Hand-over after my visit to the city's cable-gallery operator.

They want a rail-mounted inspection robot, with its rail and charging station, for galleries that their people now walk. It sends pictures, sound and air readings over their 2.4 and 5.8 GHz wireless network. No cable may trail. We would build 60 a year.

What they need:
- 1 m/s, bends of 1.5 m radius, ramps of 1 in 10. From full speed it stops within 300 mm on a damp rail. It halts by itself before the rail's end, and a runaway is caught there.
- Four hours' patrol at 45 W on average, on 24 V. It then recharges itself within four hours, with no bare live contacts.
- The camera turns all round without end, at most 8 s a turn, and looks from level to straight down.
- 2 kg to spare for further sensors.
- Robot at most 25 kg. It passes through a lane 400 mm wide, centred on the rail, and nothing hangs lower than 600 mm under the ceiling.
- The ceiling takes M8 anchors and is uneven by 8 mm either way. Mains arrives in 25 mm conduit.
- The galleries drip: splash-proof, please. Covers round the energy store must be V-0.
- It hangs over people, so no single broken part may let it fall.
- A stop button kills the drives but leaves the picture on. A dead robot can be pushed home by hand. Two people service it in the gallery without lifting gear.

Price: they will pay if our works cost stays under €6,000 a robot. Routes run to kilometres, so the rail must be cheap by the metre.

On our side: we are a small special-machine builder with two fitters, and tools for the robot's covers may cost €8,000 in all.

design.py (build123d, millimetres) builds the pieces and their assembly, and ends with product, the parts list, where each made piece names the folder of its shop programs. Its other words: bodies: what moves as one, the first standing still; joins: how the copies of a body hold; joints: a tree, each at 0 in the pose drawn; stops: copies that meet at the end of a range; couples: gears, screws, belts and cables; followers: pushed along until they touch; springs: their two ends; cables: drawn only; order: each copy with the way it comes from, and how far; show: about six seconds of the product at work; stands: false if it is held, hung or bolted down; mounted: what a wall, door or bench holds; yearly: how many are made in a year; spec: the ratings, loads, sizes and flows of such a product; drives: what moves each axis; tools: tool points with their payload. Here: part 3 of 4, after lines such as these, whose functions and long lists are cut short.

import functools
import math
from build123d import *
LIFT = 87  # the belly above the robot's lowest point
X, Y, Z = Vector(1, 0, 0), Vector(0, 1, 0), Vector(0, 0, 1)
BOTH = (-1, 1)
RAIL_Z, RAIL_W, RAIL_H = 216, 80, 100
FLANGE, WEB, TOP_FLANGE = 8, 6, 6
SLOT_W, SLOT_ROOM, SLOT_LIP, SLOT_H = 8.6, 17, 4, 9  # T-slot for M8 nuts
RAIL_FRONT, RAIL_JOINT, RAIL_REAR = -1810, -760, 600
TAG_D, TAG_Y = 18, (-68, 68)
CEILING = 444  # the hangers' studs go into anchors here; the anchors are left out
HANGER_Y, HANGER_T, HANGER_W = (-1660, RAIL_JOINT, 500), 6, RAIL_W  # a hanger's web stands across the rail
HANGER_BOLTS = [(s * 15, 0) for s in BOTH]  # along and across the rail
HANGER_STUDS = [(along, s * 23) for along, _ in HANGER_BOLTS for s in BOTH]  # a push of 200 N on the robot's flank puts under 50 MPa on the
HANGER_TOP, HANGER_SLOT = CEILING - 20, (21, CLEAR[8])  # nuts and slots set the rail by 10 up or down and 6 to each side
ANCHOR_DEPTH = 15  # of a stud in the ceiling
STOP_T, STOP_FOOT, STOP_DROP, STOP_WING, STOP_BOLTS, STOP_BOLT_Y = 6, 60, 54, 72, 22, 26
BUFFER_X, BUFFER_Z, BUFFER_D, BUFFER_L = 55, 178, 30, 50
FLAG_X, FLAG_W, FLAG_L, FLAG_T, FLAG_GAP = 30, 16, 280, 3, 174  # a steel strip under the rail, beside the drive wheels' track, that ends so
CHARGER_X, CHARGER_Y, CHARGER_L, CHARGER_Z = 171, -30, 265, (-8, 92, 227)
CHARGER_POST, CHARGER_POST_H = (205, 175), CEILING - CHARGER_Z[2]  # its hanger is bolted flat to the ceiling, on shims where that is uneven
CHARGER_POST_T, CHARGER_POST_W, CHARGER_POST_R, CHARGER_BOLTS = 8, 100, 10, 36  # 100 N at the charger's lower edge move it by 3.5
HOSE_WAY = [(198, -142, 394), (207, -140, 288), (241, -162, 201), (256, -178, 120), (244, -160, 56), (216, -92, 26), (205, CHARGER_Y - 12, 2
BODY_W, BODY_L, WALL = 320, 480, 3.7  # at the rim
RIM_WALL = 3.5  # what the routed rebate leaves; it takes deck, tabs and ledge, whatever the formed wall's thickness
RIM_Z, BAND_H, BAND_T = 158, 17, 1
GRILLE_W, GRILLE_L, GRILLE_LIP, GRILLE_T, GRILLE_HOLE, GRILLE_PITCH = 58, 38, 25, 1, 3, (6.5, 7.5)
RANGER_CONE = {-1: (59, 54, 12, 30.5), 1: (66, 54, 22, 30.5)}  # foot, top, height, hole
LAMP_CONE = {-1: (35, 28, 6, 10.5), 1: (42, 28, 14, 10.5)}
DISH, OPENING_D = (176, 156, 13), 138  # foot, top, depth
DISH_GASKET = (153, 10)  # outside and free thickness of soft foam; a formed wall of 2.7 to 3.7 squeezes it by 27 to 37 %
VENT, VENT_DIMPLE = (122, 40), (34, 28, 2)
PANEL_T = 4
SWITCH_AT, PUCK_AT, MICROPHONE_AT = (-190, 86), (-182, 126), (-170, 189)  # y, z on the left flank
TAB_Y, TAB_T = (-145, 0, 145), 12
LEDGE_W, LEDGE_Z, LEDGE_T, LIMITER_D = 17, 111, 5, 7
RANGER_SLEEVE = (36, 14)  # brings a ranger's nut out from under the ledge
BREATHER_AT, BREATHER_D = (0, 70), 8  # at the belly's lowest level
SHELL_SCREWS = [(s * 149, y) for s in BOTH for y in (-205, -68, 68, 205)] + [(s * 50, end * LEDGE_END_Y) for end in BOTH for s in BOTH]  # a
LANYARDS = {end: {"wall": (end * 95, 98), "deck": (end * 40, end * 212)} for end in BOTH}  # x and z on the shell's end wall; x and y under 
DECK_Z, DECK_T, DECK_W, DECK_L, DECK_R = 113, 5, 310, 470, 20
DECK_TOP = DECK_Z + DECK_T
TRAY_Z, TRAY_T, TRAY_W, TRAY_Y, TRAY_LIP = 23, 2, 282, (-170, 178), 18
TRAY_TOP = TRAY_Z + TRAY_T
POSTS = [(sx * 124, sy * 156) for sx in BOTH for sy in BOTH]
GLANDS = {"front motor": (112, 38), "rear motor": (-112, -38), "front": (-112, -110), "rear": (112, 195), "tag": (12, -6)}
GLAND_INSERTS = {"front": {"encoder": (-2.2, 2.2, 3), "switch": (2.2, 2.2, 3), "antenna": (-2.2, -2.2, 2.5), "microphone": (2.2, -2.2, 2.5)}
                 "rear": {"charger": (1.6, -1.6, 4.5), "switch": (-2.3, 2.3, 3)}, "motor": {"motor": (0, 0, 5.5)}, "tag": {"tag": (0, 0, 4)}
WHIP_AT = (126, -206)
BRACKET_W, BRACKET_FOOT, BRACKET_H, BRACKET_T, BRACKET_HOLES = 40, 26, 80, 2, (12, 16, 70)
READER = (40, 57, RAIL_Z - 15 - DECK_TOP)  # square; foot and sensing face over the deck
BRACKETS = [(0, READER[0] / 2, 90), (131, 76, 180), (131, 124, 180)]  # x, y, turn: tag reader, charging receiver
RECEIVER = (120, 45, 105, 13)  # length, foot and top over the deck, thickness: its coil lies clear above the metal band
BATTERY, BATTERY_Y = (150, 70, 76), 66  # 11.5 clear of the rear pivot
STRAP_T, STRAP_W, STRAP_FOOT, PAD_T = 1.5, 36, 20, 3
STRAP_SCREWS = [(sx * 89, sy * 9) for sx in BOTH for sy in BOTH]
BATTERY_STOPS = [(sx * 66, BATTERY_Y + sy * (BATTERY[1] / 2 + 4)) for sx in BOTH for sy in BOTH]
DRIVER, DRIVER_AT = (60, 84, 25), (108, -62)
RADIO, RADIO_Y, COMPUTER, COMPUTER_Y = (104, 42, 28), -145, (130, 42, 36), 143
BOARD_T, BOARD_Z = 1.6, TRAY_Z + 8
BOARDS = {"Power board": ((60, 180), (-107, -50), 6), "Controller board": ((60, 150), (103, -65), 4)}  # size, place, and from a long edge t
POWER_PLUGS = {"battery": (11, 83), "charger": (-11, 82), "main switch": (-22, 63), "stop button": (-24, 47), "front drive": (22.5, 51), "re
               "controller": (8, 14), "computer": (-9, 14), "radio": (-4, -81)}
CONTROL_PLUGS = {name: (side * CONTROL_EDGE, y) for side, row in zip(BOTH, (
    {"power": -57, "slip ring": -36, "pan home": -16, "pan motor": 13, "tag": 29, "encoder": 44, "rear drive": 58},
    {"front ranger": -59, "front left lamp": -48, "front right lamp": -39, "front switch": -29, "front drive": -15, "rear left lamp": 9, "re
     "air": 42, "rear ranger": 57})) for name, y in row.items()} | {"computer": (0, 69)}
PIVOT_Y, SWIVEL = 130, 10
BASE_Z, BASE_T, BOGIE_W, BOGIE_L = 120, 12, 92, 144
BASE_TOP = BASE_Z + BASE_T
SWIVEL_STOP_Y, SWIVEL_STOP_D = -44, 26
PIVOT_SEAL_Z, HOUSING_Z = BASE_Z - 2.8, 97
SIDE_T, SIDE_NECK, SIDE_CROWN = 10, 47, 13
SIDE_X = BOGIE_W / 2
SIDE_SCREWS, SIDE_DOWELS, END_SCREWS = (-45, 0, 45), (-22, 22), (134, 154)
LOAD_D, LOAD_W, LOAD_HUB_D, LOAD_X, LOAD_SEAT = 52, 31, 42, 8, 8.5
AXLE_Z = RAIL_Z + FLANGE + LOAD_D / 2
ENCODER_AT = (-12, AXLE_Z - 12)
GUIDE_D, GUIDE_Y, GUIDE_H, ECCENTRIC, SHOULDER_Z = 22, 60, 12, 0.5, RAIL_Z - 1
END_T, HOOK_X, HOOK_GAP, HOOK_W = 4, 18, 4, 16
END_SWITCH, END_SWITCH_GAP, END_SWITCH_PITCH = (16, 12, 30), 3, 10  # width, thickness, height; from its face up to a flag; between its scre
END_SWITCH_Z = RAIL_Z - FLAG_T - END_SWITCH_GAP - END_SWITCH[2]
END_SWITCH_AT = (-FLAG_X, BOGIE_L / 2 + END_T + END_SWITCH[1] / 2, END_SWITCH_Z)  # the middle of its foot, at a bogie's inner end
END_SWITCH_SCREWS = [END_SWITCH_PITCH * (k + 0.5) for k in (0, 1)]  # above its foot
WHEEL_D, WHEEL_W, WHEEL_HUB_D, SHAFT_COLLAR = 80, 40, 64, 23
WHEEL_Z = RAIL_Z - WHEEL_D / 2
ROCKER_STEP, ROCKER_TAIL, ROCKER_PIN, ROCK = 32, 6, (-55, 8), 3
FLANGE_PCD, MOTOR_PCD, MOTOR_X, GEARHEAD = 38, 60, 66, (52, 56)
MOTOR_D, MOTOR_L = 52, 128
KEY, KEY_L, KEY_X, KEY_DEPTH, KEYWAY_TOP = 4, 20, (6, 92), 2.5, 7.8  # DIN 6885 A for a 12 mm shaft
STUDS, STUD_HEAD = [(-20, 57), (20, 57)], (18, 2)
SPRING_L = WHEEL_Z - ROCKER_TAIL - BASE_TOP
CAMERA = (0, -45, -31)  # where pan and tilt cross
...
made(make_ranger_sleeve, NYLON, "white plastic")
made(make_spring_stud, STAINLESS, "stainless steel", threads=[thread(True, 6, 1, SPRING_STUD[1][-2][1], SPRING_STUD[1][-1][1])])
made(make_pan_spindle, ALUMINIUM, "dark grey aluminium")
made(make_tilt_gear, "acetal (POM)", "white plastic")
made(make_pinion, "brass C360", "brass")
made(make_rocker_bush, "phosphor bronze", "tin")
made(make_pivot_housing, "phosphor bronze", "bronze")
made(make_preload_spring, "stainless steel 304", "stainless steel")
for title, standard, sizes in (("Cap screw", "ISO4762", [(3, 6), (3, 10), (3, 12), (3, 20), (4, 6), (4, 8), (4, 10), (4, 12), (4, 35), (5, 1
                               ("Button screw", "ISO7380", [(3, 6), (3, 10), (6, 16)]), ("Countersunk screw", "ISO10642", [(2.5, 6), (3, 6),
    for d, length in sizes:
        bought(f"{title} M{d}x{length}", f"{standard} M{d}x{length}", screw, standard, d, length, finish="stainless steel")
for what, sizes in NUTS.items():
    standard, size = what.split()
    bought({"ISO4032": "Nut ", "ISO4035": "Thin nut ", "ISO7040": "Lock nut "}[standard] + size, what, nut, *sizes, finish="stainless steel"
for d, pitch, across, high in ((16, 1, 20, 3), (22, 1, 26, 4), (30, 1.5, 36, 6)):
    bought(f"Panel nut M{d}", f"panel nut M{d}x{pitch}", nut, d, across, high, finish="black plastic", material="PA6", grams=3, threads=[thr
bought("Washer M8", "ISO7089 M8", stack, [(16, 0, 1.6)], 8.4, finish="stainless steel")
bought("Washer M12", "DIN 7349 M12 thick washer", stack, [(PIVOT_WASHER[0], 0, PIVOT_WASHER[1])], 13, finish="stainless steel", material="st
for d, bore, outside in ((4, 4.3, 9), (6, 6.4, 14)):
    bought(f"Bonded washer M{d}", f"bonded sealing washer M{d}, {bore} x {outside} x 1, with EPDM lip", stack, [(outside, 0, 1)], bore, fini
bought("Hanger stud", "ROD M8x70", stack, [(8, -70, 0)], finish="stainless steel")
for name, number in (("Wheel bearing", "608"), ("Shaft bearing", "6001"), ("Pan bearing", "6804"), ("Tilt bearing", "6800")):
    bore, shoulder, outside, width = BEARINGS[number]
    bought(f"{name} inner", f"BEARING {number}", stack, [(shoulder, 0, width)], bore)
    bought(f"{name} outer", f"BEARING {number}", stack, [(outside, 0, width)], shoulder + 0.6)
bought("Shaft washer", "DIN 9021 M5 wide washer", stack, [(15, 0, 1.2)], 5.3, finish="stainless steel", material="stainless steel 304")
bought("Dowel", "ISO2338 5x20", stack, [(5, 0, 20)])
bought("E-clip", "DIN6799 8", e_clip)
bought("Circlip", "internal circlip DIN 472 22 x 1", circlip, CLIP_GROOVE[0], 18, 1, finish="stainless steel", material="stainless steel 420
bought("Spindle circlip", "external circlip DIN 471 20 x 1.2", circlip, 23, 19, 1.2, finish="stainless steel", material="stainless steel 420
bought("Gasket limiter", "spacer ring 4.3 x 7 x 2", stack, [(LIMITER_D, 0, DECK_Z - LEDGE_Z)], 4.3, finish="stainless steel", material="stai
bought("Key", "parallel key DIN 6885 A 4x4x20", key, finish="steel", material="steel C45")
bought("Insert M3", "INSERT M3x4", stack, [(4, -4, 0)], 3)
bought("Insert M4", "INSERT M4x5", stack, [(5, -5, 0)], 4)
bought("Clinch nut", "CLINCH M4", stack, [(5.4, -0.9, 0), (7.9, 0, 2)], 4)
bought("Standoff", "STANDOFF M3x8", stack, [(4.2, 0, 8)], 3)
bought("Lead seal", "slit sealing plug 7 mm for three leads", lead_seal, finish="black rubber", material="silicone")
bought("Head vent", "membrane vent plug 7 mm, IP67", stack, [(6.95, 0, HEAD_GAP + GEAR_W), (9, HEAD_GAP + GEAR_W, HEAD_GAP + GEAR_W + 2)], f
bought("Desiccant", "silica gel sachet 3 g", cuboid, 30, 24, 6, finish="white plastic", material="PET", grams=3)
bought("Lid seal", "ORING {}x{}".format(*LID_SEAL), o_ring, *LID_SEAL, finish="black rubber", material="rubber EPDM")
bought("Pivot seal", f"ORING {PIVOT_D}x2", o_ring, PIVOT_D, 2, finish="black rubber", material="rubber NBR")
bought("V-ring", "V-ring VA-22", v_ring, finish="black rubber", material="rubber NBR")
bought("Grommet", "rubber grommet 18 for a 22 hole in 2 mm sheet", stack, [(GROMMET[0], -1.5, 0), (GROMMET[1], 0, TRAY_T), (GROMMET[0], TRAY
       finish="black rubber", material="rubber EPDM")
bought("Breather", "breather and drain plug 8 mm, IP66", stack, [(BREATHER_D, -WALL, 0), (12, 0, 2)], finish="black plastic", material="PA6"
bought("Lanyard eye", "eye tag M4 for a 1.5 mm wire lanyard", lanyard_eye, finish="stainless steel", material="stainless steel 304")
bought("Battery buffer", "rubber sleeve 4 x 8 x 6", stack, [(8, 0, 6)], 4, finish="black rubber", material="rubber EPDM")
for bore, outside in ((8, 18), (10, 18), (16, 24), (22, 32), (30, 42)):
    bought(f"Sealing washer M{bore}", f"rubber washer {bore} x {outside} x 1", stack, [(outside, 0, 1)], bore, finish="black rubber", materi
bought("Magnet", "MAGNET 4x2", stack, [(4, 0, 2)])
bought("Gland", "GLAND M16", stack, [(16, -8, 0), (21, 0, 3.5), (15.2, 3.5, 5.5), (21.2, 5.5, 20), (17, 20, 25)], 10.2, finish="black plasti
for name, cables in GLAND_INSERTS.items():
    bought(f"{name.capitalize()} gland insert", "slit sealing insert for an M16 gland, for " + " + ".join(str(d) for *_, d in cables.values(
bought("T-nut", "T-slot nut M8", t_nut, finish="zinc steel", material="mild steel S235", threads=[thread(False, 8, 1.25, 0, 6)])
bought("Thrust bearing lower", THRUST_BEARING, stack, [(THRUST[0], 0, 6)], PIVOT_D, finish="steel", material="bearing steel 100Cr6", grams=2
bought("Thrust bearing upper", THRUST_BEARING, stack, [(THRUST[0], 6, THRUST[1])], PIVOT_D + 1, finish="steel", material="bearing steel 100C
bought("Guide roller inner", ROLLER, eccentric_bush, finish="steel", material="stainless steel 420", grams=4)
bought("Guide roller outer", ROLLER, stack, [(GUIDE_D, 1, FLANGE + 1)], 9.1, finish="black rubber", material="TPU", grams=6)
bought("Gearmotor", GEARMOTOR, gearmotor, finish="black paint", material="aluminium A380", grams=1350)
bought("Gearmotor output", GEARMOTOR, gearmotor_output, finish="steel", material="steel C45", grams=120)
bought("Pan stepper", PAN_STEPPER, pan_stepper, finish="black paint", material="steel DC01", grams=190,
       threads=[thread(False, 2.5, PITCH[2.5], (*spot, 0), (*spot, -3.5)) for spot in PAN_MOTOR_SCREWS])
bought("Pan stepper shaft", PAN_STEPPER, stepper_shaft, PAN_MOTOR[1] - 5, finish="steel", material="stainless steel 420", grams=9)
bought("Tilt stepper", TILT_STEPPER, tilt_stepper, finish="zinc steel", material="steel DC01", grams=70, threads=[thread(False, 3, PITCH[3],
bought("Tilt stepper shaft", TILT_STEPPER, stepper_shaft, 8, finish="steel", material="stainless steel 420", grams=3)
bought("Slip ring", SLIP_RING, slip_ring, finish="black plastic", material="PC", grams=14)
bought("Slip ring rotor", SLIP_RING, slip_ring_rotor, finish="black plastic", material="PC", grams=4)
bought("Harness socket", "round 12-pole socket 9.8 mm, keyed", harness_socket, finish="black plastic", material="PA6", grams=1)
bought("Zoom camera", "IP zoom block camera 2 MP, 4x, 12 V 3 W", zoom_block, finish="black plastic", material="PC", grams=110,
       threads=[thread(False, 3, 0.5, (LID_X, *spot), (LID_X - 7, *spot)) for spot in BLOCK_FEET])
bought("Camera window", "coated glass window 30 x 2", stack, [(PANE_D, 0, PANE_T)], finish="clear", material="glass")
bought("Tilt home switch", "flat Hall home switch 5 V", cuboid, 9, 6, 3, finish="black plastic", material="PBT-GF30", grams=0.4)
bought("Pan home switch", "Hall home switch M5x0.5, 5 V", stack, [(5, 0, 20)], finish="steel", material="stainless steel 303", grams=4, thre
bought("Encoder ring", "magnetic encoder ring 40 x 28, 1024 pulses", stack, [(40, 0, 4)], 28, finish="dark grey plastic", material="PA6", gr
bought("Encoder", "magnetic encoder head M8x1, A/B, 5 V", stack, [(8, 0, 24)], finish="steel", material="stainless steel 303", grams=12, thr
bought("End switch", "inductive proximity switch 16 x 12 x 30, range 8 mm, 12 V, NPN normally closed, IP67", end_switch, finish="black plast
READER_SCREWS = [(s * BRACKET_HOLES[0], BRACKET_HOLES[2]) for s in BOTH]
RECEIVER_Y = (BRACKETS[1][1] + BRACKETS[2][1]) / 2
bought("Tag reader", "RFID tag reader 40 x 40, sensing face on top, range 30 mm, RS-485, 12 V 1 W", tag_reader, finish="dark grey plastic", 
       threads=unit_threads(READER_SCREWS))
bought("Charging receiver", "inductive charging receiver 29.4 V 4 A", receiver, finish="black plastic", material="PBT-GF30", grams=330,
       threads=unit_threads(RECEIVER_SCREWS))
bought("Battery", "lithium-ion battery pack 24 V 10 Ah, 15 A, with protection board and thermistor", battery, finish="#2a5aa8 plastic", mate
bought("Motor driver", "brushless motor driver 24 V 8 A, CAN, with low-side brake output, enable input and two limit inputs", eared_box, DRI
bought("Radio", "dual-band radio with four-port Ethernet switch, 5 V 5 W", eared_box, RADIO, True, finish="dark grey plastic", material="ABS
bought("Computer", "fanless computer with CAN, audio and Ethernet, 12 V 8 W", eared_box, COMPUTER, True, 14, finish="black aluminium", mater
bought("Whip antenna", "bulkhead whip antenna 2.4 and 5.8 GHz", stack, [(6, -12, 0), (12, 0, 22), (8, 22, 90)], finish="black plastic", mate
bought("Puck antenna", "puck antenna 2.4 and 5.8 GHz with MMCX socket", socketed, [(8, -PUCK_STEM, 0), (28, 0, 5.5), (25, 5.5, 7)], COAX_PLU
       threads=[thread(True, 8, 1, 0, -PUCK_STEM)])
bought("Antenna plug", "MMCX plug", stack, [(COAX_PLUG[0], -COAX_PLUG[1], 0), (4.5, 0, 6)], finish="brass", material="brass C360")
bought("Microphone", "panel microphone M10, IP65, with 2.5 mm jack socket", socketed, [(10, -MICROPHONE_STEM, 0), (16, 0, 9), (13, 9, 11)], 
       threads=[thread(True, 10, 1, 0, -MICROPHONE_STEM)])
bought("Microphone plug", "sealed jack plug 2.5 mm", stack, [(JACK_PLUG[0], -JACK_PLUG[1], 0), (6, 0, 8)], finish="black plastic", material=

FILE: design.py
bought("Main switch", "latching push switch 16 mm, 24 V 10 A, IP65", stack, [(14, -34, -16), (16, -16, 0), (21, 0, 4), (15, 4, 6)], finish="#16224a plastic", material="PC", grams=18,
       threads=[thread(True, 16, 1, 0, -16)])
bought("Stop button", "emergency stop button 22 mm, normally closed, 24 V 3 A", stop_button, finish="#d0202e plastic", material="PC", grams=35, threads=[thread(True, 22, 1, 0, -14)])
bought("Air sensor", "temperature, humidity and gas sensor M16, RS-485, 12 V 1 W", stack, [(14, -36, -12), (16, -12, 0), (20, 0, 1.5), (15, 1.5, 4)], finish="#6b5420 plastic", material="PC", grams=30,
       threads=[thread(True, 16, 1, 0, -12)])
RANGER, LAMP = "ultrasonic range sensor M30, RS-485, 12 V 0.5 W", "LED lamp M10, 12 V 1.5 W"
bought("Ranger", RANGER, stack, [(30, -RANGER_STEM, 0), (32, 0, 7), (21, 7, 10)], finish="#c4c4c0 plastic", material="PBT-GF30", grams=55, threads=[thread(True, 30, 1.5, 0, -RANGER_STEM)])
bought("Ranger collar", RANGER, ranger_collar, finish="#c4c4c0 plastic", material="PBT-GF30", grams=20)
bought("Ranger damper", RANGER, stack, [(32, 7, 9.6)], 21, finish="black rubber", material="silicone", grams=2)
bought("Lamp", LAMP, lamp, finish="black aluminium", material=ALUMINIUM, grams=14, threads=[thread(True, 10, 1, 0, -LAMP_STEM)])
bought("Lamp lens", LAMP, lamp_lens, finish="#f2eea8 plastic", material="PC", grams=1)
bought("Speaker", "speaker 8 ohm 2 W, waterproof", speaker, finish="black plastic", material="ABS", grams=25)
bought("Rail tag", "RFID disc tag 18 x 3, for flush mounting in metal by a countersunk M3 screw", rail_tag, finish="#b9b8b0 plastic", material="PPS-GF40")
bought("Buffer", "cellular polyurethane buffer 30 x 50 with M6 stud, 12 J at 35 mm", stack, [(6, -10, 0), (BUFFER_D, 0, BUFFER_L)], finish="black rubber", material="TPU", grams=30,
       threads=[thread(True, 6, 1, 0, -10)])
bought("Charger", "inductive charging station 150 W", charger, finish="#a4a5a8 plastic", material="PC-ABS V0", grams=2600,
       threads=[thread(False, 8, 1.25, (*spot, CHARGER_Z[2]), (*spot, CHARGER_Z[2] - 16)) for spot in CHARGER_SCREWS])
bought("Charger hose", "corrugated conduit 30 mm", hose, finish="black plastic", material="PA6", grams=110)
bought("Conduit tee", "PVC conduit tee 25 mm", conduit_tee, finish="white plastic", material="PVC", grams=30)

# ---------------------------------------------------------------- putting it together
PLACES, BODIES, JOINS, JOINTS, COUPLES, FOLLOWERS, SPRINGS, DRIVES = {}, {"rail": []}, [], [], [], [], [], []
MOUNTED = []
HANG = Pos(0, 0, LIFT)


def world(point, at=Location()):
    return [round(v, 3) for v in (HANG * at * Pos(point)).position]


def heading(way, at=Location()):
    return [round(v, 5) for v in (at * Pos(way)).position - at.position]


class Bench:
    """What is put together in one place, step by step. Places and ways are given in the bench's own frame."""

    def __init__(self, name, body, at=Location()):
        self.name, self.body, self.at, self.steps = name, body, at, []

    def place(self, piece, at, body=None):
        PLACES.setdefault(piece, []).append(HANG * self.at * at)
        copy = f"{piece}-{len(PLACES[piece])}"
        BODIES.setdefault(body or self.body, []).append(copy)
        return copy

    def step(self, copies, way, travel):
        self.steps.append({"put": list(copies), "from": heading(way, self.at), "travel": travel} if self.steps else {"put": list(copies)})

    def put(self, piece, at=Location(), way=None, travel=40, body=None, join=None):
        """One copy, or a list of copies that come the same way: along their own z, if no way is given. join: (copy, kind)."""
        places = at if isinstance(at, list) else [at]
        copies = [self.place(piece, place, body) for place in places]
        self.step(copies, way or Vector(heading(Z, places[0])), travel)
        JOINS.extend([copy, *join] for copy in copies if join)
        return copies if isinstance(at, list) else copies[0]

    def unit(self, parts, way, travel=40):
        """The parts of one bought unit, each (piece, place, body)."""
        copies = [self.place(*part) for part in parts]
        self.step(copies, way, travel)
        return copies

    def bearing(self, name, at, way, inner_body, outer_body, seat):
        inner, outer = self.unit([(f"{name} inner", at, inner_body), (f"{name} outer", at, outer_body)], way)
        JOINS.append([outer, *seat])
        return inner

    def add(self, other, way, travel):
        """Brings in what another bench has built."""
        self.steps.append({"group": other.name, "steps": other.steps})
        self.steps.append({"put": ["@" + other.name], **({"from": heading(way, self.at), "travel": travel} if len(self.steps) > 1 else {})})

    def hinge(self, name, on, point, axis, **more):
        JOINTS.append({"name": name, "type": "hinge", "on": on, "moves": name, "at": world(point, self.at), "axis": heading(axis, self.at), **more})


def pattern(spots, level, facing):
    """Places for screws, nuts or inserts at spots on a face; their own z points along facing."""
    return [frame(hole["at"], facing) for hole in holes(spots, level, facing, 0, 0)]


def behind(seat, grip):
    """The place of a nut behind a wall."""
    return seat * Pos(0, 0, -grip) * Rot(180, 0, 0)


def build_side(end, at, side):
    """A side plate with its load wheel and guide rollers."""
    name, out = f"{end} {'right' if side > 0 else 'left'}", X * side
    plate = Bench(f"{name} side", f"{end} bogie", at)
    along = lambda x: frame((side * x, 0, AXLE_Z), out)
    wheel = Bench(f"{name} load wheel", f"{name} load wheel", at)
    hub = wheel.put("Load hub", along(LOAD_X))
    tread = wheel.put("Load tyre", along(LOAD_X), join=(hub, "overmould"))
    inner = [wheel.bearing("Wheel bearing", along(LOAD_X + LOAD_SEAT + 7 * k), out, plate.body, wheel.body, (hub, "press")) for k in (0, 1)]
    wheel.put("Circlip", along(LOAD_X + CLIP_GROOVE[1]), join=(hub, "snap"))
    if (end, side) == ("front", -1):
        wheel.put("Encoder ring", along(LOAD_X + LOAD_W), join=(hub, "glue"))
    wheel.put("Load axle", along(LOAD_X + LOAD_SEAT), -out, 70, plate.body)
    wheel.put("Axle spacer", along(LOAD_X + LOAD_SEAT + 14), body=plate.body)
    copy = plate.put("Side plate", frame((SIDE_X if side > 0 else -SIDE_X - SIDE_T, 0, 0), X))
    plate.add(wheel, -out, 40)
    plate.put("Washer M8", along(SIDE_X + SIDE_T))
    plate.put("Lock nut M8", along(SIDE_X + SIDE_T + 1.6))
    plate.hinge(wheel.body, plate.body, (side * (LOAD_X + LOAD_W / 2), 0, AXLE_Z), X)
    COUPLES.append({"follows": wheel.body, "drive": "travel", "between": [tread, "Rear rail-1"], "friction": True})
    for way, which in zip(BOTH, ("outer", "inner")):
        spot, roller = Vector(side * (RAIL_W + GUIDE_D) / 2, way * GUIDE_Y, SHOULDER_Z), f"{name} {which} guide"
        seat = frame(spot, Z, X * way)
        _, tread = plate.unit([("Guide roller inner", seat, None), ("Guide roller outer", Pos(spot), roller)], Z)
        plate.put("Cap screw M5x20", seat * Pos(0, ECCENTRIC, GUIDE_H))
        plate.hinge(roller, plate.body, spot + Z * (FLANGE / 2 + 1), Z)
        COUPLES.append({"follows": roller, "drive": "travel", "between": [tread, "Rear rail-1"], "friction": True})
    for piece, way in (("Striker", -1), ("Catch hook", 1)):
        face = way * BOGIE_L / 2 + (END_T * way if way == side else 0)
        plate.put(piece, frame((0, face, 0), -Y * side, out), Y * way)
        plate.put("Cap screw M5x12", pattern([(side * (SIDE_X + SIDE_T / 2), z) for z in END_SCREWS], way * (BOGIE_L / 2 + END_T), Y * way))
    if side < 0:
        plate.put("End switch", Pos(END_SWITCH_AT), Y)
        plate.put("Cap screw M3x12", pattern([(-FLAG_X, END_SWITCH_Z + z) for z in END_SWITCH_SCREWS], BOGIE_L / 2 + END_SWITCH[1], Y))
    if (end, side) == ("front", -1):
        plate.put("Encoder", frame((-LOAD_X - LOAD_W - 5, *ENCODER_AT), out))
        plate.put("Thin nut M8x1", frame((-SIDE_X - SIDE_T, *ENCODER_AT), out))
    return plate, copy


def build_rocker(end, at):
    """The rocker with its shaft and bearing."""
    rocker, axis = Bench(f"{end} rocker", f"{end} rocker", at), frame((0, 0, WHEEL_Z), X)
    arm = rocker.put("Rocker", Pos(0, 0, WHEEL_Z))
    for side in BOTH:
        rocker.put("Rocker bush", frame((0, ROCKER_PIN[0], PIN_Z), X * side), join=(arm, "press"))
    shaft, seat = Bench(f"{end} shaft", f"{end} wheel", at), axis * Pos(0, 0, SHAFT_COLLAR)
    spindle = shaft.put("Drive shaft", axis)
    inner, _ = shaft.unit([("Shaft bearing inner", seat, None), ("Shaft bearing outer", seat, rocker.body)], X, 110)
    JOINS.append([inner, spindle, "press"])
    shaft.put("Shaft spacer", axis, travel=100)
    shaft.put("Key", [frame((x, 6 - KEY_DEPTH, WHEEL_Z), Y) for x in KEY_X], join=(spindle, "press"))
    rocker.add(shaft, X, 70)
    return rocker

def build_bogie(end, at):
    """One swivelling bogie; its own -y points to the robot's end."""
    bogie, swing, turning = Bench(f"{end} bogie", f"{end} bogie", at), f"{end} rocker", f"{end} wheel"
    base = bogie.put("Bogie base")
    bogie.put("Pivot pin", travel=70, join=(base, "press"))
    for side in BOTH:
        bogie.put("Dowel", pattern([(y, SIDE_Z) for y in SIDE_DOWELS], side * (SIDE_X - 10), X * side), join=(base, "press"))
    bogie.put("Spring stud", [Pos(*spot) for spot in STUDS], -Z, 90, join=(base, "press"))
    springs = bogie.put("Preload spring", pattern(STUDS, BASE_TOP, Z), travel=70)
    bogie.put("Bogie catch", Pos(0, SWIVEL_STOP_Y, DECK_TOP), body="chassis")  # lies loose in the base until it is screwed to the deck
    bogie.add(build_rocker(end, at), Z, 90)
    bogie.put("Lock nut M6", pattern(STUDS, WHEEL_Z + ROCKER_TAIL + 7, Z))
    for side in BOTH:
        bogie.add(build_side(end, at, side)[0], X * side, 130)
        bogie.put("Cap screw M6x20", pattern([(y, SIDE_Z) for y in SIDE_SCREWS], side * (SIDE_X + SIDE_T), X * side))
    axle = bogie.put("Rocker axle", frame((0, ROCKER_PIN[0], PIN_Z), X), travel=130)
    bogie.put("E-clip", [frame((side * ROCKER_AXLE[1][2][1], ROCKER_PIN[0], PIN_Z), X * side, Z) for side in BOTH], -Z, 30, join=(axle, "snap"))
    axis, ring = frame((0, 0, WHEEL_Z), X), lambda pcd: [(y, z + WHEEL_Z) for y, z in circle_of(4, pcd, 45)]
    bogie.put("Motor flange", axis, travel=100, body=swing)
    bogie.put("Cap screw M4x35", pattern(ring(FLANGE_PCD), MOTOR_X - 5, X), travel=70, body=swing)
    motor = bogie.unit([("Gearmotor", Pos(0, 0, WHEEL_Z), swing), ("Gearmotor output", axis, turning)], X, 70)
    bogie.put("Cap screw M5x60", pattern(ring(MOTOR_PCD), MOTOR_X + GEARHEAD[0], X), travel=70, body=swing)
    wheel = Bench(f"{end} drive wheel", turning, at)
    hub = wheel.put("Drive hub", axis)
    tread = wheel.put("Drive tyre", axis, travel=50, join=(hub, "overmould"))
    bogie.add(wheel, -X, 110)
    for seat in (axis * Pos(0, 0, SHAFT_END + 0.5), behind(axis, WHEEL_W / 2)):
        bogie.put("Shaft washer", seat, body=turning)
        bogie.put("Cap screw M5x12", seat * Pos(0, 0, 1.2), body=turning)
    # The rail steers a bogie: 0 on the straight, 5 degrees in a bend of 1.5 m. The range is what its stop allows
    bogie.hinge(bogie.body, "chassis", (0, 0, DECK_Z), Z, range=[-SWIVEL, SWIVEL])
    bogie.hinge(swing, bogie.body, (0, ROCKER_PIN[0], PIN_Z), X, range=[-ROCK, ROCK])
    bogie.hinge(turning, swing, (0, 0, WHEEL_Z), X)
    FOLLOWERS.append({"joint": swing, "between": [tread, "Rear rail-1"], "toward": 1})
    SPRINGS.extend({"copy": copy, "from": [bogie.body, world((*spot, BASE_TOP), at)], "to": [swing, world((*spot, BASE_TOP + SPRING_L), at)]} for copy, spot in zip(springs, STUDS))
    COUPLES.append({"follows": turning, "drive": "travel", "between": [tread, "Rear rail-1"], "friction": True})
    # The rated pull needs a friction of 0.3. The peak is the gearmotor's; at 0.5 the tyre that the pull unloads slips at 77 N
    DRIVES.append({"joint": "travel", "by": motor, "rated": 50, "peak": 100, "speed": 1000, "brake": True})
    return bogie


def fit_stepper(bench, axis, at, screws, spots, pinion_z, flipped, phase):
    """A stepper on its plate, with its pinion; at is the motor's front face."""
    out, rotor, piece = Vector(heading(Z, at)), f"{axis} motor", f"{axis.capitalize()} stepper"
    motor = bench.unit([(piece, at, None), (f"{piece} shaft", at * Rot(0, 0, phase), rotor)], -out, 50)
    bench.put(screws, [at * Pos(*spot, LID_T) for spot in spots])
    seat = at * Rot(0, 0, phase) * Pos(0, 0, pinion_z) * Rot(180 * flipped, 0, 0)
    gear = Bench(f"{rotor} pinion", rotor, bench.at)
    pinion = gear.put("Pinion", seat)
    gear.put("Set screw M3x3", seat * frame((SHAFT_FLAT + 3, 0, SET_SCREW_Z), X), travel=10)
    bench.add(gear, out, 30)
    bench.hinge(rotor, bench.body, at.position, out)
    return motor, pinion


def build_head():
    """The head is sealed: O-ring, lead seal, and screws bedded in sealant. Its harness is plugged in before the lid goes on, and hangs out of the left trunnion."""
    at = Pos(*CAMERA) * Rot(TILT_POSE, 0, 0)
    lid = Bench("head lid", "tilt", at)
    plate = lid.put("Head lid", frame((LID_X, 0, 0), X))
    right = lid.put("Trunnion", frame((HEAD_W / 2, 0, 0), X), join=(plate, "glue"))
    motor, pinion = fit_stepper(lid, "tilt", frame((LID_X, TILT_CENTRES, 0), X, Z), "Countersunk screw M3x6", TILT_MOTOR_SCREWS, GEAR_X - LID_X, False, 0)
    lid.put("Tilt home switch", frame((LID_X, *TILT_HOME), -X), join=(plate, "glue"))
    lid.put("Head vent", frame((HEAD_W / 2, 0, 0), X), join=(right, "glue"))
    zoom = lid.put("Zoom camera", way=-X, travel=60)
    lid.put("Desiccant", Pos(0, -4, 19), join=(zoom, "glue"))
    lid.put("Countersunk screw M3x8", pattern(BLOCK_FEET, HEAD_W / 2, X))
    head = Bench("head", "tilt", at)
    case = head.put("Head shell")
    head.put("Insert M3", pattern(LID_SPOTS, LID_X, X), join=(case, "press"))
    head.put("Camera window", frame((0, PANE_Y, 0), -Y), join=(case, "glue"))
    left = head.put("Trunnion", frame((-HEAD_W / 2, 0, 0), -X), join=(case, "glue"))
    head.put("Lead seal", frame((-HEAD_W / 2, 0, 0), -X), X, 70, join=(left, "glue"))
    head.put("Lid seal", frame((LID_X - LID_GROOVE_DEPTH + LID_SEAL[1] / 2, 0, 0), X))
    head.add(lid, X, 70)
    head.put("Countersunk screw M3x8", pattern(LID_SPOTS, HEAD_W / 2, X))
    COUPLES.append({"follows": "tilt motor", "drive": "tilt", "ratio": TILT_TEETH / PINION_TEETH, "between": [pinion, "Tilt gear-1"]})
    DRIVES.append({"joint": "tilt", "by": motor, "rated": 0.2, "peak": 0.26, "speed": 40})
    return head, (left, right)


def build_camera():
    """The harness's socket is passed through the left bearing and up the ear as that half goes on, and is bedded in the spindle; the slip ring is plugged in last.
    A V-ring drags lightly on each axis, so that it lies still in its play; every view is approached from the same side.
    Pan housing, pan motor and home switch are bedded in sealant, which is left out"""
    at = Pos(*CAMERA)
    camera, (head, trunnions) = Bench("camera", "pan", at), build_head()
    camera.add(head, Z, 0)
    for side, name, trunnion in zip(BOTH, ("Left yoke", "Right yoke"), trunnions):
        half = Bench(name.lower(), "pan", at)
        seat = arm = half.put(name)
        half.put("Insert M3", pattern([p for p in circle_of(4, SPINDLE_PCD, 45) if p[0] * side > 0], YOKE_TOP, Z), join=(arm, "press"))
        half.put("Magnet", frame((GEAR_X + 2, *TILT_HOME), -X) if side > 0 else Pos(*PAN_HOME, YOKE_TOP - 2), join=(arm, "glue"))
        if side > 0:
            half.put("Insert M3", pattern(circle_of(3, TILT_GEAR_PCD), GEAR_X + GEAR_W, -X), travel=50, join=(arm, "press"))
            seat = half.put("Tilt gear", frame((GEAR_X, 0, 0), X), -X, 50)
            half.put("Countersunk screw M3x10", pattern(circle_of(3, TILT_GEAR_PCD), GEAR_X, -X), travel=50)
        else:
            half.put("V-ring", frame((V_RING_X, 0, 0), X), travel=50, join=(arm, "press"))
        inner = half.bearing("Tilt bearing", frame((side * GEAR_X, 0, 0), X * side), -X * side, "tilt", "pan", (seat, "press" if side > 0 else "glue"))
        JOINS.append([inner, trunnion, "press"])
        camera.add(half, X * side, 70)
    hub = Bench("spindle", "pan", at)
    spindle = hub.put("Pan spindle", Pos(0, 0, YOKE_TOP))
    socket = hub.put("Harness socket", Pos(0, 0, YOKE_TOP + SOCKET_Z), -Z, join=(spindle, "glue"))
    hub.put("V-ring", Pos(0, 0, YOKE_TOP + PAN_SPINDLE[1][0][1]), join=(spindle, "press"))
    camera.add(hub, Z, 40)
    camera.put("Cap screw M3x10", pattern(circle_of(4, SPINDLE_PCD, 45), YOKE_TOP + 6, Z))
    base = Bench("camera base", "chassis", Pos(0, CAMERA[1], 0))
    housing = base.put("Pan housing", Pos(0, 0, PAN_Z))
    for k in (0, 1):
        inner = base.bearing("Pan bearing", Pos(0, 0, PAN_Z + PAN_T + 7 * k), Z, "pan", "chassis", (housing, "press"))
    motor, pinion = fit_stepper(base, "pan", frame((0, -PAN_CENTRES, PAN_Z + PAN_T), -Z), "Countersunk screw M2.5x6", PAN_MOTOR_SCREWS, PAN_Z + PAN_T - SPINDLE_Z - 1, True, 90)
    base.put("Pan home switch", Pos(*PAN_HOME, SPINDLE_Z + 2))
    base.put("Thin nut M5x0.5", Pos(*PAN_HOME, PAN_Z + PAN_T))
    cup = Bench("camera cup", "chassis", base.at)
    wall = cup.put("Camera base", Pos(0, 0, TRAY_TOP))
    cup.put("Insert M3", pattern(circle_of(4, PAN_PCD, 45), PAN_Z, Z), join=(wall, "press"))
    base.add(cup, -Z, 40)
    base.put("Button screw M3x6", pattern(circle_of(4, PAN_PCD, 45), PAN_Z + PAN_T, Z))
    camera.add(base, Z, 60)
    camera.hinge("pan", "chassis", (0, 0, 0), Z)
    camera.hinge("tilt", "pan", (0, 0, 0), X, range=[end - TILT_POSE for end in TILT_RANGE])
    camera.at, cap_z = base.at, PAN_Z + PAN_BOSS
    camera.put("Spindle circlip", [Pos(0, 0, PAN_Z + PAN_T + 14 + 4 * k) for k in (0, 1)], join=(spindle, "snap"))  # the upper one backs up the lower
    camera.put("Pan cap", Pos(0, 0, cap_z), body="chassis")
    camera.put("Cap screw M3x20", pattern(circle_of(3, PAN_CAP_PCD, 30), cap_z + 13, Z), body="chassis")
    _, rotor = camera.unit([("Slip ring", Pos(0, 0, cap_z + 13), "chassis"), ("Slip ring rotor", Pos(0, 0, cap_z + 13), "pan")], Z, 50)
    camera.put("Button screw M3x6", pattern(SLIP_RING_SCREWS, cap_z + 15, Z), body="chassis")
    JOINS.append([rotor, socket, "press"])  # a push fit, which is pulled apart to change the slip ring
    COUPLES.append({"follows": "pan motor", "drive": "pan", "ratio": PAN_TEETH / PINION_TEETH, "between": [pinion, spindle]})
    DRIVES.append({"joint": "pan", "by": motor, "rated": 0.3, "peak": 0.4, "speed": 60})
    return camera


def build_tray():
    tray = Bench("tray", "chassis")
    sheet = tray.put("Tray", Pos(0, 0, TRAY_Z))
    tray.put("Clinch nut", pattern(CLINCH_NUTS, TRAY_Z, -Z), join=(sheet, "press"))
    stops = tray.put("Standoff", pattern(STANDOFFS, TRAY_Z, Z), -Z, join=(sheet, "press"))[-len(BATTERY_STOPS):]
    for spot, stop in zip(BATTERY_STOPS, stops):
        tray.put("Battery buffer", Pos(*spot, TRAY_TOP), join=(stop, "press"))
    tray.put("Grommet", Pos(*VENT, TRAY_Z), join=(sheet, "snap"))
    tray.put("Base gasket", Pos(0, CAMERA[1], TRAY_TOP), join=(sheet, "glue"))
    tray.add(build_camera(), Z, 140)
    tray.put("Cap screw M4x10", pattern(CAMERA_SCREWS, TRAY_TOP + BASE_EAR, Z), travel=90)
    for piece, (_, at, _) in BOARDS.items():
        tray.put(piece, Pos(*at, BOARD_Z), travel=90)
        tray.put("Button screw M3x6", pattern(BOARD_SCREWS[piece], BOARD_Z + BOARD_T, Z), travel=90)
    for piece, spots in BOX_SCREWS.items():
        tray.put(piece, Pos(0, spots[0][1], TRAY_TOP), travel=90)
        tray.put("Cap screw M4x8", pattern(spots, TRAY_TOP + 2, Z), travel=90)
    pack = tray.put("Battery", Pos(0, BATTERY_Y, TRAY_TOP), travel=90)
    tray.put("Battery pad", Pos(0, BATTERY_Y, TRAY_TOP + BATTERY[2]), join=(pack, "glue"))
    tray.put("Battery strap", Pos(0, BATTERY_Y, TRAY_TOP), travel=90)
    tray.put("Cap screw M4x8", pattern([(x, y + BATTERY_Y) for x, y in STRAP_SCREWS], TRAY_TOP + STRAP_T, Z), travel=90)
    return tray


def eye_seat(end, on):
    """The place of a lanyard's eye inside the shell's end wall or under the deck; its own x points along the wire."""
    if on == "wall":
        return behind(LANYARD_SEATS[end], WALL) * Rot(0, 0, 90 + 90 * end)
    return frame((*LANYARDS[end][on], DECK_Z), -Z, X * end)


def fit_eyes(bench, on):
    bench.put("Lanyard eye", [eye_seat(end, on) for end in BOTH])
    bench.put("Cap screw M4x6", [eye_seat(end, on) * Pos(0, 0, 1) for end in BOTH])


def build_shell():
    shell = Bench("shell", "chassis")
    tub = shell.put("Shell")
    shell.put("Left panel", behind(on_wall(-X, 0, 0), -PANEL_T), -X, join=(tub, "glue"))
    shell.put("Right panel", on_wall(X, 0, 0), join=(tub, "glue"))
    shell.put("Grille", frame(CHIN.origin, CHIN.z_dir, CHIN_WAY), -Z, join=(tub, "glue"))
    shell.put("Speaker", CHIN.location * Pos(0, GRILLE_L / 2 + 3, -WALL), -CHIN.z_dir, 200, join=(tub, "glue"))
    for end, name in zip(BOTH, ("Front", "Rear")):
        for piece, parts, seats, sizes, d, lock in (("ranger", ("Ranger", "Ranger collar", "Ranger damper"), RANGER_SEATS[end], RANGER_CONE[end], 30, "Panel nut M30"),
                                                    ("lamp", ("Lamp", "Lamp lens"), LAMP_SEATS[end], LAMP_CONE[end], 10, "Thin nut M10x1")):
            for seat in seats:
                shell.put(f"{name} {piece} cone", seat, join=(tub, "glue"))
                shell.put(f"Sealing washer M{d}", seat * Pos(0, 0, sizes[2]))
                shell.unit([(part, seat * Pos(0, 0, sizes[2]) * SEALED, None) for part in parts], Plane(seat).z_dir, 50)
                if piece == "ranger":
                    shell.put("Ranger sleeve", behind(seat, WALL), travel=45)
                shell.put(lock, behind(seat, WALL + RANGER_SLEEVE[1] * (piece == "ranger")), travel=35)
    for piece, seat, pad, d in (("Stop button", STOP_FACE, 0, 22), ("Air sensor", VENT_FACE, 0, 16), ("Main switch", SWITCH_SEAT, PANEL_T, 16)):
        shell.put(f"Sealing washer M{d}", seat * Pos(0, 0, pad))
        shell.put(piece, seat * Pos(0, 0, pad) * SEALED, travel=50)
        shell.put(f"Panel nut M{d}", behind(seat, WALL))
    shell.put("Camera gasket", Pos(0, CAMERA[1], (DISH[2] + WALL + TRAY_Z - DISH_GASKET[1]) / 2), travel=150, join=(tub, "glue"))
    shell.put("Breather", frame((*BREATHER_AT, 0), -Z), join=(tub, "glue"))
    ring = Bench("ledge", "chassis")
    ledge = ring.put("Ledge", Pos(0, 0, LEDGE_Z - LEDGE_T))
    ring.put("Insert M4", pattern(LEDGE_INSERTS, LEDGE_Z, Z), join=(ledge, "press"))
    for end in BOTH:  # the lanyards' eyes are bolted through the wall, so that they hold the shell if the ledge's glue fails
        seat, eye = LANYARD_SEATS[end], eye_seat(end, "wall")
        shell.put("Bonded washer M4", seat)
        shell.put("Cap screw M4x10", seat * Pos(0, 0, 1))
        shell.put("Lanyard eye", eye)
        shell.put("Nut M4", eye * Pos(0, 0, 1))
    shell.add(ring, Z, 70)
    JOINS.append([ledge, tub, "glue"])
    shell.put("Deck gasket", Pos(0, 0, LEDGE_Z), travel=60, join=(ledge, "glue"))
    shell.put("Gasket limiter", pattern(SHELL_SCREWS, LEDGE_Z, Z), travel=60)
    shell.put("Sealing washer M8", PUCK_SEAT * Pos(0, 0, PANEL_T))
    shell.put("Puck antenna", PUCK_SEAT * Pos(0, 0, PANEL_T) * SEALED)
    shell.put("Thin nut M8x1", behind(PUCK_SEAT, RIM_WALL - (RIM_Z - PUCK_AT[1] - 6.5) * SLOPE), travel=15)
    return shell


def build_cheek(piece, side):
    cover = Bench(piece.lower(), "chassis")
    turn = Rot(0, 0, 0 if side > 0 else 180)
    skin = cover.put(piece, turn)
    for k, seat in enumerate(TAB_SEATS[side]):
        tab = Bench(f"{piece.lower()} tab {k + 1}", "chassis", Plane(seat.position, x_dir=Plane(seat).z_dir, z_dir=-Y * side).location * Pos(0, 0, -TAB_T / 2))
        copy = tab.put("Cheek tab")
        tab.put("Insert M3", frame(TAB_HOLES[0]["at"], X), join=(copy, "press"))
        cover.add(tab, -X * side, 80)
        JOINS.append([copy, skin, "glue"])
    if side < 0:
        cover.put("Sealing washer M10", turn * MICROPHONE_FACE)
        microphone = cover.put("Microphone", MICROPHONE_SEAT)
        cover.put("Thin nut M10x1", behind(turn * MICROPHONE_FACE, WALL), travel=80)
        cover.put("Microphone plug", behind(MICROPHONE_SEAT, MICROPHONE_STEM), travel=80, join=(microphone, "press"))
    return cover


def build_bracket_unit(robot, piece, rows, y):
    """A unit on its brackets, screwed to the deck."""
    unit = Bench(piece.lower(), "chassis")
    x, _, turn = BRACKETS[rows[0]]
    unit.put(piece, Pos(x, y, DECK_TOP) * Rot(0, 0, turn))
    for row in rows:
        seat = Pos(*BRACKETS[row][:2], DECK_TOP) * Rot(0, 0, turn)
        unit.put("Bracket", seat, Vector(heading(X, seat)))
        unit.put("Cap screw M4x8", [seat * place for place in pattern(READER_SCREWS, BRACKET_T, X)])
    robot.add(unit, Z, 160)
    robot.put("Cap screw M4x6", pattern([spot for row in rows for spot in BRACKET_SCREWS[row]], DECK_TOP + BRACKET_T, Z), travel=160)


BOGIES = {"front": Pos(0, -PIVOT_Y, 0), "rear": Pos(0, PIVOT_Y, 0) * Rot(0, 0, 180)}


def build_robot():
    """For service it stays on the rail: band and cheeks come off, and the drive wheels are in reach. The shell is let down on its lanyards, unplugged and unhooked;
    the tray with battery and boards hangs in its keyholes until it is slid off. Without power it is pushed along with the brakes' levers latched open."""
    robot = Bench("robot", "chassis")
    robot.put("Deck", Pos(0, 0, DECK_Z))  # the pivot housings and bogie catches are bedded on it in sealant, which is left out
    robot.put("Post", pattern(POSTS, TRAY_TOP, Z), -Z)
    robot.put("Bonded washer M6", pattern([*POSTS, WHIP_AT], DECK_TOP, Z))
    robot.put("Button screw M6x16", pattern(POSTS, DECK_TOP + 1, Z))
    glands = dict(zip(GLANDS, robot.put("Gland", pattern(GLANDS.values(), DECK_TOP, Z))))  # each closes on its cables and grips them
    for name, copy in glands.items():
        robot.put(f"{name.split()[-1].capitalize()} gland insert", Pos(*GLANDS[name], DECK_TOP + 12), join=(copy, "press"))  # squeezed by the cap nut
    fit_eyes(robot, "deck")
    robot.put("Whip antenna", Pos(*WHIP_AT, DECK_TOP + 1))
    robot.put("Nut M6", frame((*WHIP_AT, DECK_Z), -Z))
    build_bracket_unit(robot, "Tag reader", [0], BRACKETS[0][1])
    build_bracket_unit(robot, "Charging receiver", [1, 2], RECEIVER_Y)
    for side, (end, at) in zip(BOTH, BOGIES.items()):
        robot.put("Pivot housing", at, -Z)
        robot.put("Cap screw M4x10", [at * place for place in pattern(circle_of(4, HOUSING_PCD, 45), DECK_Z - 6, -Z)])
        robot.put("Pivot seal", at * Pos(0, 0, PIVOT_SEAL_Z + 1))
        robot.add(build_bogie(end, at), Z, 140)
        robot.put("Cap screw M5x12", at * frame((0, SWIVEL_STOP_Y, DECK_Z), -Z))
        seat = at * Pos(0, 0, THRUST_Z)
        robot.unit([("Thrust bearing lower", seat, f"{end} bogie"), ("Thrust bearing upper", seat, None)], -Z)
        robot.put("Washer M12", seat * Rot(180, 0, 0), body=f"{end} bogie")
        robot.put("Lock nut M12", behind(seat, PIVOT_WASHER[1]), body=f"{end} bogie")
        robot.put("Motor driver", frame((-side * DRIVER_AT[0], -side * DRIVER_AT[1], DECK_Z), -Z))
        robot.put("Cap screw M4x6", pattern(DRIVER_SCREWS[side], DECK_Z - 2, -Z))
    robot.add(build_tray(), -Z, 110)
    robot.put("Button screw M6x16", pattern(POSTS, TRAY_Z, -Z))
    robot.add(build_shell(), -Z, 260)
    robot.put("Bonded washer M4", pattern(SHELL_SCREWS, DECK_TOP, Z), travel=160)
    robot.put("Cap screw M4x12", pattern(SHELL_SCREWS, DECK_TOP + 1, Z), travel=160)
    robot.put("Antenna plug", behind(PUCK_SEAT * SEALED, PUCK_STEM - PANEL_T), travel=12, join=("Puck antenna-1", "press"))
    for side, piece in zip(BOTH, ("Microphone cheek", "Cheek")):
        robot.add(build_cheek(piece, side), Z, 130)
    for side in BOTH:
        robot.put("Band half", frame((0, 0, BAND_Z), Y * side, X * side), X * side, 180)
    lugs = [(y, BAND_Z + z) for z, y in BAND_SCREWS]
    robot.put("Cap screw M3x6", pattern(lugs, -BAND_T, -X))
    robot.put("Nut M3", pattern(lugs, BAND_T, X))
    for side in BOTH:
        robot.put("Button screw M3x10", [seat * Pos(0, 0, BAND_T) for seat in TAB_SEATS[side]])
    return robot


def fit_stop(site, end):
    stop = Bench(f"end stop {end}", "rail", Pos(0, RAIL_JOINT + end * (RAIL_LENGTHS[end] - STOP_IN), RAIL_Z) * Rot(0, 0, 90 * end))
    stop.put("End stop")
    buffers = stop.put("Buffer", [frame(hole["at"], -X) for hole in STOP_HOLES])
    site.add(stop, -Z, 60)
    spots = [(STOP_BOLT_Y, s * STOP_BOLTS) for s in BOTH]
    site.put("Lock nut M6", [stop.at * place for place in pattern(spots, FLANGE, Z)], Y * end, 40)
    site.put("Cap screw M6x25", [stop.at * place for place in pattern(spots, -STOP_T, -Z)])
    return buffers


def fit_studs(bench, spots, faces):
    """Studs in the ceiling, with a washer and a nut on each face (level, facing)."""
    MOUNTED.extend(bench.put("Hanger stud", pattern(spots, CEILING + ANCHOR_DEPTH, Z), travel=80))
    for level, facing in faces:
        bench.put("Washer M8", pattern(spots, level, facing))
        bench.put("Nut M8", pattern(spots, level + 1.6 * facing.Z, facing))


def build_site():
    site, top = Bench("site", "rail"), RAIL_Z + RAIL_H
    joint = Pos(0, RAIL_JOINT, RAIL_Z)
    site.put("Rear rail", joint)
    site.put("Front rail", joint * Rot(0, 0, 180), -Y)
    site.put("Splice plate", joint, -Z)
    site.put("Countersunk screw M3x6", [joint * frame(hole["at"], -Z) for hole in SPLICE_HOLES])
    site.put("Rail tag", [joint * Pos(0, y) for y in TAG_Y], -Z)
    site.put("Countersunk screw M3x8", [joint * frame((0, y, 0.2), -Z) for y in TAG_Y])
    for end in BOTH:
        flag = joint * Rot(0, 0, 90 - 90 * end) * Pos(FLAG_X, RAIL_LENGTHS[end] - FLAG_IN, -FLAG_T)
        site.put("End flag", flag, -Z)
        site.put("Countersunk screw M3x8", [flag * frame(hole["at"], -Z) for hole in FLAG_HOLES])
    bolts, studs = ([(across, y + along) for y in HANGER_Y for along, across in spots] for spots in (HANGER_BOLTS, HANGER_STUDS))
    site.put("T-nut", pattern(bolts, top - SLOT_LIP - 6, Z), Y, RAIL_REAR - RAIL_FRONT)
    site.put("Rail hanger", [Pos(0, y, top) * Rot(0, 0, 90) for y in HANGER_Y])
    site.put("Cap screw M8x16", pattern(bolts, top + HANGER_T, Z))
    fit_studs(site, studs, [(HANGER_TOP, Z), (HANGER_TOP - HANGER_T, -Z)])
    fit_stop(site, -1)
    site.add(build_robot(), Y, RAIL_REAR + BODY_L)
    fit_stop(site, 1)
    dock = Bench("charger", "rail")
    dock.put("Charger", Pos(CHARGER_X, CHARGER_Y, 0))
    dock.put("Charger hanger", Pos(*CHARGER_POST, CHARGER_Z[2]))
    feet, studs = ([(CHARGER_POST[0] + x, CHARGER_POST[1] + y) for x, y in spots] for spots in (CHARGER_FEET, CHARGER_STUDS))
    dock.put("Cap screw M8x20", pattern(feet, CHARGER_Z[2] + CHARGER_POST_T, Z))
    fit_studs(dock, studs, [(CEILING - CHARGER_POST_T, -Z)])
    tube = dock.put("Charger hose", way=-Y, join=("Charger-1", "glue"))
    dock.put("Conduit tee", Pos(*HOSE_WAY[0]), join=(tube, "glue"))
    site.add(dock, X, 150)
    return site


ORDER = build_site().steps
NOSE = PIVOT_Y + BOGIE_L / 2 + END_T + BUFFER_L + STOP_IN  # from the robot's middle to a rail's end, when it meets the buffers
TRAVEL = [RAIL_FRONT + NOSE, RAIL_REAR - NOSE]
JOINTS.insert(0, {"name": "travel", "type": "slide", "on": "rail", "moves": "chassis", "at": world((0, 0, RAIL_Z)), "axis": [0, 1, 0], "range": TRAVEL})


# ---------------------------------------------------------------- cables
# Supply rails
#   Pack, 24 V 15 A: battery, 15 A fuse on the power board. The charging receiver feeds it with 29.4 V 4 A through a diode.
#   Drives, 24 V 12 A at peak: from the pack through two 16 A relays in series. Brakes, 24 V 0.4 A: through a third relay, which also feeds the drivers' enable
#     inputs and their precharge. All three coils lie between the stop button and the controller's RUN; the second relay waits for the precharge.
#     When button or RUN opens, drives, precharge and brake coils are each cut from the pack and the brakes from the drivers' bus, so that the motors cannot hold them open.
#   12 V 3 A: converter on the power board, behind the main switch and a 4 A fuse; the computer has a 2 A fuse and the controller one of 3 A.
#     On the controller, resettable fuses feed camera and steppers (1.5 A), lamps (0.75 A), and sensors and end switches (0.5 A).
#   5 V 1 A: second converter, for the radio. The controller makes its own 5 V for encoder and home switches, and 3.3 V from that.
# Motors, brakes and sensors
#   Travel motors with Hall encoders and brakes: one 8 A driver each, by the motor cable; the drivers take their orders by CAN from the controller.
#     A brake's plus comes from the third relay, by the third pole of its driver's supply cable; the driver switches its minus.
#   End switches: each by its own cable to the controller, and from there by wire, beside the CAN pair, to a limit input of both drivers.
#   Pan stepper: a chopper driver on the controller, 0.56 A, by the pan motor cable. Tilt stepper: a second one, 0.3 A, through the slip ring.
#   Pan and tilt home switches, distance encoder: inputs of the controller, each by its own cable; the tilt's through the slip ring.
#   Rangers, tag reader, air sensor: RS-485 on the controller. Lamps: two MOSFETs on the controller.
#   Camera: 12 V from the controller and Ethernet to the radio, both through the slip ring. Speaker and microphone: the computer.
#   Stop button: its own cable to the relays' coils on the power board.
#   The charger takes its mains lead through the hose, and has its own breaker.
# Leads to the shell and between deck and tray have 200 to spare, so that each can be lowered and unplugged; spare, plugs and cable ties are left out
# The ledge passes the tray's lips closely, so no lead crosses a lip: those of the shell come in over the tray's ends, and the air sensor's through its grommet.
CABLES = []
BEND = 3.6  # radius of a bend, in diameters
RED, GREY, DARK, GREEN = "#b3261e rubber", "#77797c rubber", "black rubber", "#2f7d4a rubber"


def cable(d, finish, corners, bodies=None):
    """A cable round these corners; bodies: {the number of a corner: the body that carries the cable from there on}."""
    corners, through, body = [Vector(c) for c in corners], [], "chassis"
    ways = [(b - a).normalized() for a, b in zip(corners, corners[1:])]
    for k, corner in enumerate(corners):
        body, come, go = (bodies or {}).get(k, body), ways[max(k - 1, 0)], ways[min(k, len(ways) - 1)]
        back = BEND * d * math.tan(math.radians(come.get_angle(go)) / 2)
        for point, way in ((corner - come * back, come), (corner + go * back, go)):
            if not through or math.dist(through[-1][1], world(point)) > 0.5:
                through.append([body, world(point), heading(way)])
    CABLES.append({"d": d, "finish": finish, "through": through})


def run(start, moves, end):
    """Corners of a run along the axes, after the points of start and before those of end. "z60 y x": up to 60, then to the end's y, then to its x."""
    start, end = ([Vector(p) for p in (ends if isinstance(ends, list) else [ends])] for ends in (start, end))
    for move in moves.split()[:-1]:
        corner, axis = list(start[-1]), "xyz".index(move[0])
        corner[axis] = float(move[1:] or tuple(end[0])[axis])
        start.append(Vector(corner))
    return start + end


def plug(board, table, name):
    return Vector(*BOARDS[board][1], BOARD_Z + BOARD_T) + Vector(*table[name])


def tail(seat, *depths):
    """Points behind a fitting, on its axis."""
    return [(seat * Pos(0, 0, -depth)).position for depth in depths]


def gland(name, lead, above):
    """The point over a lead's hole in a shared gland, at the height z = above."""
    return Vector(*GLANDS[name], above) + Vector(*GLAND_INSERTS[name][lead][:2])


def on_driver(end, *spot):
    return Vector(-end * spot[0], -end * spot[1], spot[2])


power, control = functools.partial(plug, "Power board", POWER_PLUGS), functools.partial(plug, "Controller board", CONTROL_PLUGS)
on_radio = lambda x: (x, RADIO_Y, TRAY_TOP + RADIO[2])
on_computer = lambda x: (x, COMPUTER_Y + COMPUTER[1] / 2, TRAY_TOP + COMPUTER[2] / 2)
DRIVER_END, RING_TOP = DRIVER_AT[1] + DRIVER[1] / 2, PAN_Z + PAN_BOSS + 18
SWITCH_TAIL = [Vector(END_SWITCH_AT) - Y * PIVOT_Y + p for p in ((0, 0, 0), (0, 0, -36), (-44, 0, -36))]  # down, and out between the hook's screws
ENCODER_TAIL = Vector(-LOAD_X - LOAD_W - 29, ENCODER_AT[0] - PIVOT_Y, ENCODER_AT[1])
RECEIVER_TAIL = Vector(BRACKETS[1][0] + RECEIVER[3] / 2, RECEIVER_Y + RECEIVER[0] / 2, 180)
MICROPHONE_TAIL = tail(MICROPHONE_SEAT, MICROPHONE_STEM + 8, MICROPHONE_STEM + 18)

# Supply
cable(5, RED, run((-BATTERY[0] / 2, power("battery").Y, 80), "x z", power("battery")))
cable(4.5, RED, run([RECEIVER_TAIL, RECEIVER_TAIL + Y * 16, gland("rear", "charger", RECEIVER_TAIL.Z)], "z78 x-108 y", [(-108, 130, 78), power("charger") + (0, 60, 45), power("charger") + Z * 45, power("charger")]))
cable(4.5, RED, run(power("front drive"), "z x y", on_driver(-1, 90, DRIVER_END, 99)))
cable(4.5, RED, run(power("rear drive"), "z55 x z y", on_driver(1, 122, DRIVER_END, 99)))
cable(4, RED, run(tail(SWITCH_SEAT * SEALED, 34 - PANEL_T), "x-95 y-145 x y z", power("main switch")))
cable(3, RED, run(tail(STOP_FACE * SEALED, 34, 46), "z70 x-112 y15", [(-112, 15, 70), power("stop button") + Z * 37.4, power("stop button")]))
cable(4, RED, run(power("controller"), "z65 y-165 x y z", control("power")))
cable(3, RED, run([power("computer"), power("computer") + Z * 32, (-107, 0, 65)], "y180 x z y", on_computer(-55)))
cable(3, RED, run(power("radio"), "z70 y-170 x y z", on_radio(-42)))

# Drives: the motor cables bow out under the cheeks, so that the bogies can swivel
for end, name in zip(BOTH, BOGIES):
    stub, (x, y) = on_driver(end, MOTOR_X + GEARHEAD[0] / 2, 60 - PIVOT_Y, WHEEL_Z + MOTOR_D / 2 + 6), GLANDS[f"{name} motor"]
    start, over = on_driver(end, abs(x), DRIVER_END, 97), stub.Z + 21
    cable(5.5, DARK, [start, (x, y, start.Z), (x, y, over), on_driver(end, 140, -24, over), (stub.X, stub.Y, over), stub], {3: f"{name} rocker"})
cable(3.5, GREEN, run(control("front drive"), "z72 x y-5 z y", on_driver(-1, 100, DRIVER_END, 99)))
cable(3.5, GREEN, run(control("rear drive"), "z64 y19 x y-15 z y", on_driver(1, 100, DRIVER_END, 99)))
cable(3, GREEN, run(control("computer"), "z65 y180 x z y", on_computer(55)))

# Sensors and lamps
cable(3, GREY, run([ENCODER_TAIL, ENCODER_TAIL - X * 28, (-132, -128, 205), gland("front", "encoder", 178)], "z95 x30 z60 y x z", control("encoder")), {0: "front bogie", 2: "chassis"})
cable(3, GREY, run([*SWITCH_TAIL, (-84, -60, 185), (-110, -76, 195), gland("front", "switch", 180)], "z100 x y-130 z70 y z", control("front switch")), {0: "front bogie", 3: "chassis"})
cable(3, GREY, [*[on_driver(1, *p) for p in SWITCH_TAIL], (96, 70, 128), (92, 172, 128), (92, 172, 170), gland("rear", "switch", 170), gland("rear", "switch", 72), control("rear switch") + (-23, 0, 39.4),
                control("rear switch") + Z * 39.4, control("rear switch")], {0: "rear bogie", 3: "chassis"})
cable(4, GREY, run((*GLANDS["tag"], DECK_TOP + READER[1]), "z98 x z68 y z", control("tag")))
cable(3, GREY, [*tail(VENT_FACE * SEALED, 36, 74), control("air") + Z * 42.5, control("air")])
cable(3, GREY, run(tail(RANGER_SEATS[-1][0] * SEALED, RANGER_STEM - RANGER_CONE[-1][2]), "y-170 z65 x85 y x z", control("front ranger")))
cable(3, GREY, run(tail(RANGER_SEATS[1][0] * SEALED, RANGER_STEM - RANGER_CONE[1][2]), "y160 z65 x95 y x z", control("rear ranger")))
cable(2.5, DARK, run(tail(LAMP_SEATS[-1][0] * SEALED, LAMP_STEM - LAMP_CONE[-1][2]), "y-200 x-103 z60 y x z", control("front left lamp")))
cable(2.5, DARK, run([*tail(LAMP_SEATS[-1][1] * SEALED, LAMP_STEM - LAMP_CONE[-1][2], 45), (108, -174, 54)], "y x z", control("front right lamp")))
cable(2.5, DARK, run(tail(LAMP_SEATS[1][0] * SEALED, LAMP_STEM - LAMP_CONE[1][2]), "y165 x-90 y x z", control("rear left lamp")))
cable(2.5, DARK, run([*tail(LAMP_SEATS[1][1] * SEALED, LAMP_STEM - LAMP_CONE[1][2], 52), (108, 170, 79)], "y x z", control("rear right lamp")))

# Radio and sound
cable(3.5, GREEN, run(on_radio(-28), "z70 y-115 x-105 y180 x z y", on_computer(-40)))
cable(2.5, DARK, run((*WHIP_AT, DECK_TOP - 11), "z70 x y z", on_radio(42)))
cable(2.5, DARK, run([*tail(PUCK_SEAT * SEALED, PUCK_STEM + 6 - PANEL_T, 28), (-130, -160, 160), gland("front", "antenna", 156)], "z78 x y z", on_radio(-16)))
cable(2.5, DARK, run([*MICROPHONE_TAIL, gland("front", "microphone", 170)], "z101 y-135 z82.5 y180 x z y", on_computer(-25)))
cable(2.5, DARK, run(tail(CHIN.location * Pos(0, GRILLE_L / 2 + 3), WALL + 10, WALL + 22), "z70 x35 y-60 x85 y180 x z y", on_computer(40)))

# Camera: down to the slip ring; from the socket in the spindle through the left ear and the hollow trunnion into the head
cable(4, GREY, run((0, CAMERA[1] + 3, RING_TOP), "z100 x36 z60 y x z", control("slip ring")))
cable(3, GREEN, [(0, CAMERA[1] - 3, RING_TOP), (0, CAMERA[1] - 3, 94), (23, CAMERA[1] - 3, 94), (23, RADIO_Y, 72), on_radio(23)])
cable(3, GREY, run((PAN_MOTOR[0] / 2, CAMERA[1] - PAN_CENTRES, 78), "x50 y x z", control("pan motor")))
cable(2.5, GREY, run((PAN_HOME[0], CAMERA[1], SPINDLE_Z + 22), "z75 y-95 z54 y-114 x50 y x z", control("pan home")))
for name, (y, d) in LEADS.items():
    inside = {"camera": [(-18, y, 0)], "motor": [(-21, y, 0), (-21, TILT_CENTRES, 0), (LID_X - 36, TILT_CENTRES, 0)],
              "switch": [(-23, y, 0), (-23, y, TILT_HOME[1]), (LID_X - 3, y, TILT_HOME[1])]}[name]
    ear = [(0, y, YOKE_TOP + SOCKET_Z), (0, y, YOKE_TOP - 2), (-24, y, YOKE_TOP - 2), (-47, y, YOKE_SLOT + 8), (-47, y, 0)]
    cable(d, GREY, [Vector(CAMERA) + p for p in ear] + [(Pos(CAMERA) * Rot(TILT_POSE, 0, 0) * Pos(p)).position for p in inside], {0: "pan", len(ear): "tilt"})

# Two wire lanyards, each with a snap hook at the deck, catch the shell 165 down, before its leads are taut; the hooks are left out
for end in BOTH:
    first, last = ([(eye_seat(end, on) * Pos(x, 0, 1.5)).position for x in (12, 18)] for on in ("wall", "deck"))
    cable(1.5, "stainless steel", [*first, (first[1].X, first[1].Y, 80), (first[1].X + end * 15, end * 205, 45), (last[1].X - end * 15, end * 200, 45), (last[1].X, last[1].Y, 80), *last[::-1]])


def copies(piece):
    shape = MODELS[piece]()
    return [place * shape for place in PLACES[piece]]


if __name__ == "__main__":
    assembly = Compound(children=[
        *copies("Shell"),  # Shell
        *copies("Cheek"),  # Cheek
        *copies("Microphone cheek"),  # Microphone cheek
        *copies("Ledge"),  # Ledge
        *copies("Cheek tab"),  # Cheek tab
        *copies("Rear ranger cone"),  # Rear ranger cone
        *copies("Rear lamp cone"),  # Rear lamp cone
        *copies("Front ranger cone"),  # Front ranger cone
        *copies("Front lamp cone"),  # Front lamp cone
        *copies("Left yoke"),  # Left yoke
        *copies("Right yoke"),  # Right yoke
        *copies("Head shell"),  # Head shell
        *copies("Camera base"),  # Camera base
        *copies("Left panel"),  # Left panel
        *copies("Right panel"),  # Right panel
        *copies("Side plate"),  # Side plate
        *copies("Bogie base"),  # Bogie base
        *copies("Motor flange"),  # Motor flange
        *copies("Load hub"),  # Load hub
        *copies("Drive hub"),  # Drive hub
        *copies("Axle spacer"),  # Axle spacer
        *copies("Post"),  # Post
        *copies("Pan housing"),  # Pan housing
        *copies("Pan cap"),  # Pan cap
        *copies("Trunnion"),  # Trunnion
        *copies("Deck"),  # Deck
        *copies("Tray"),  # Tray
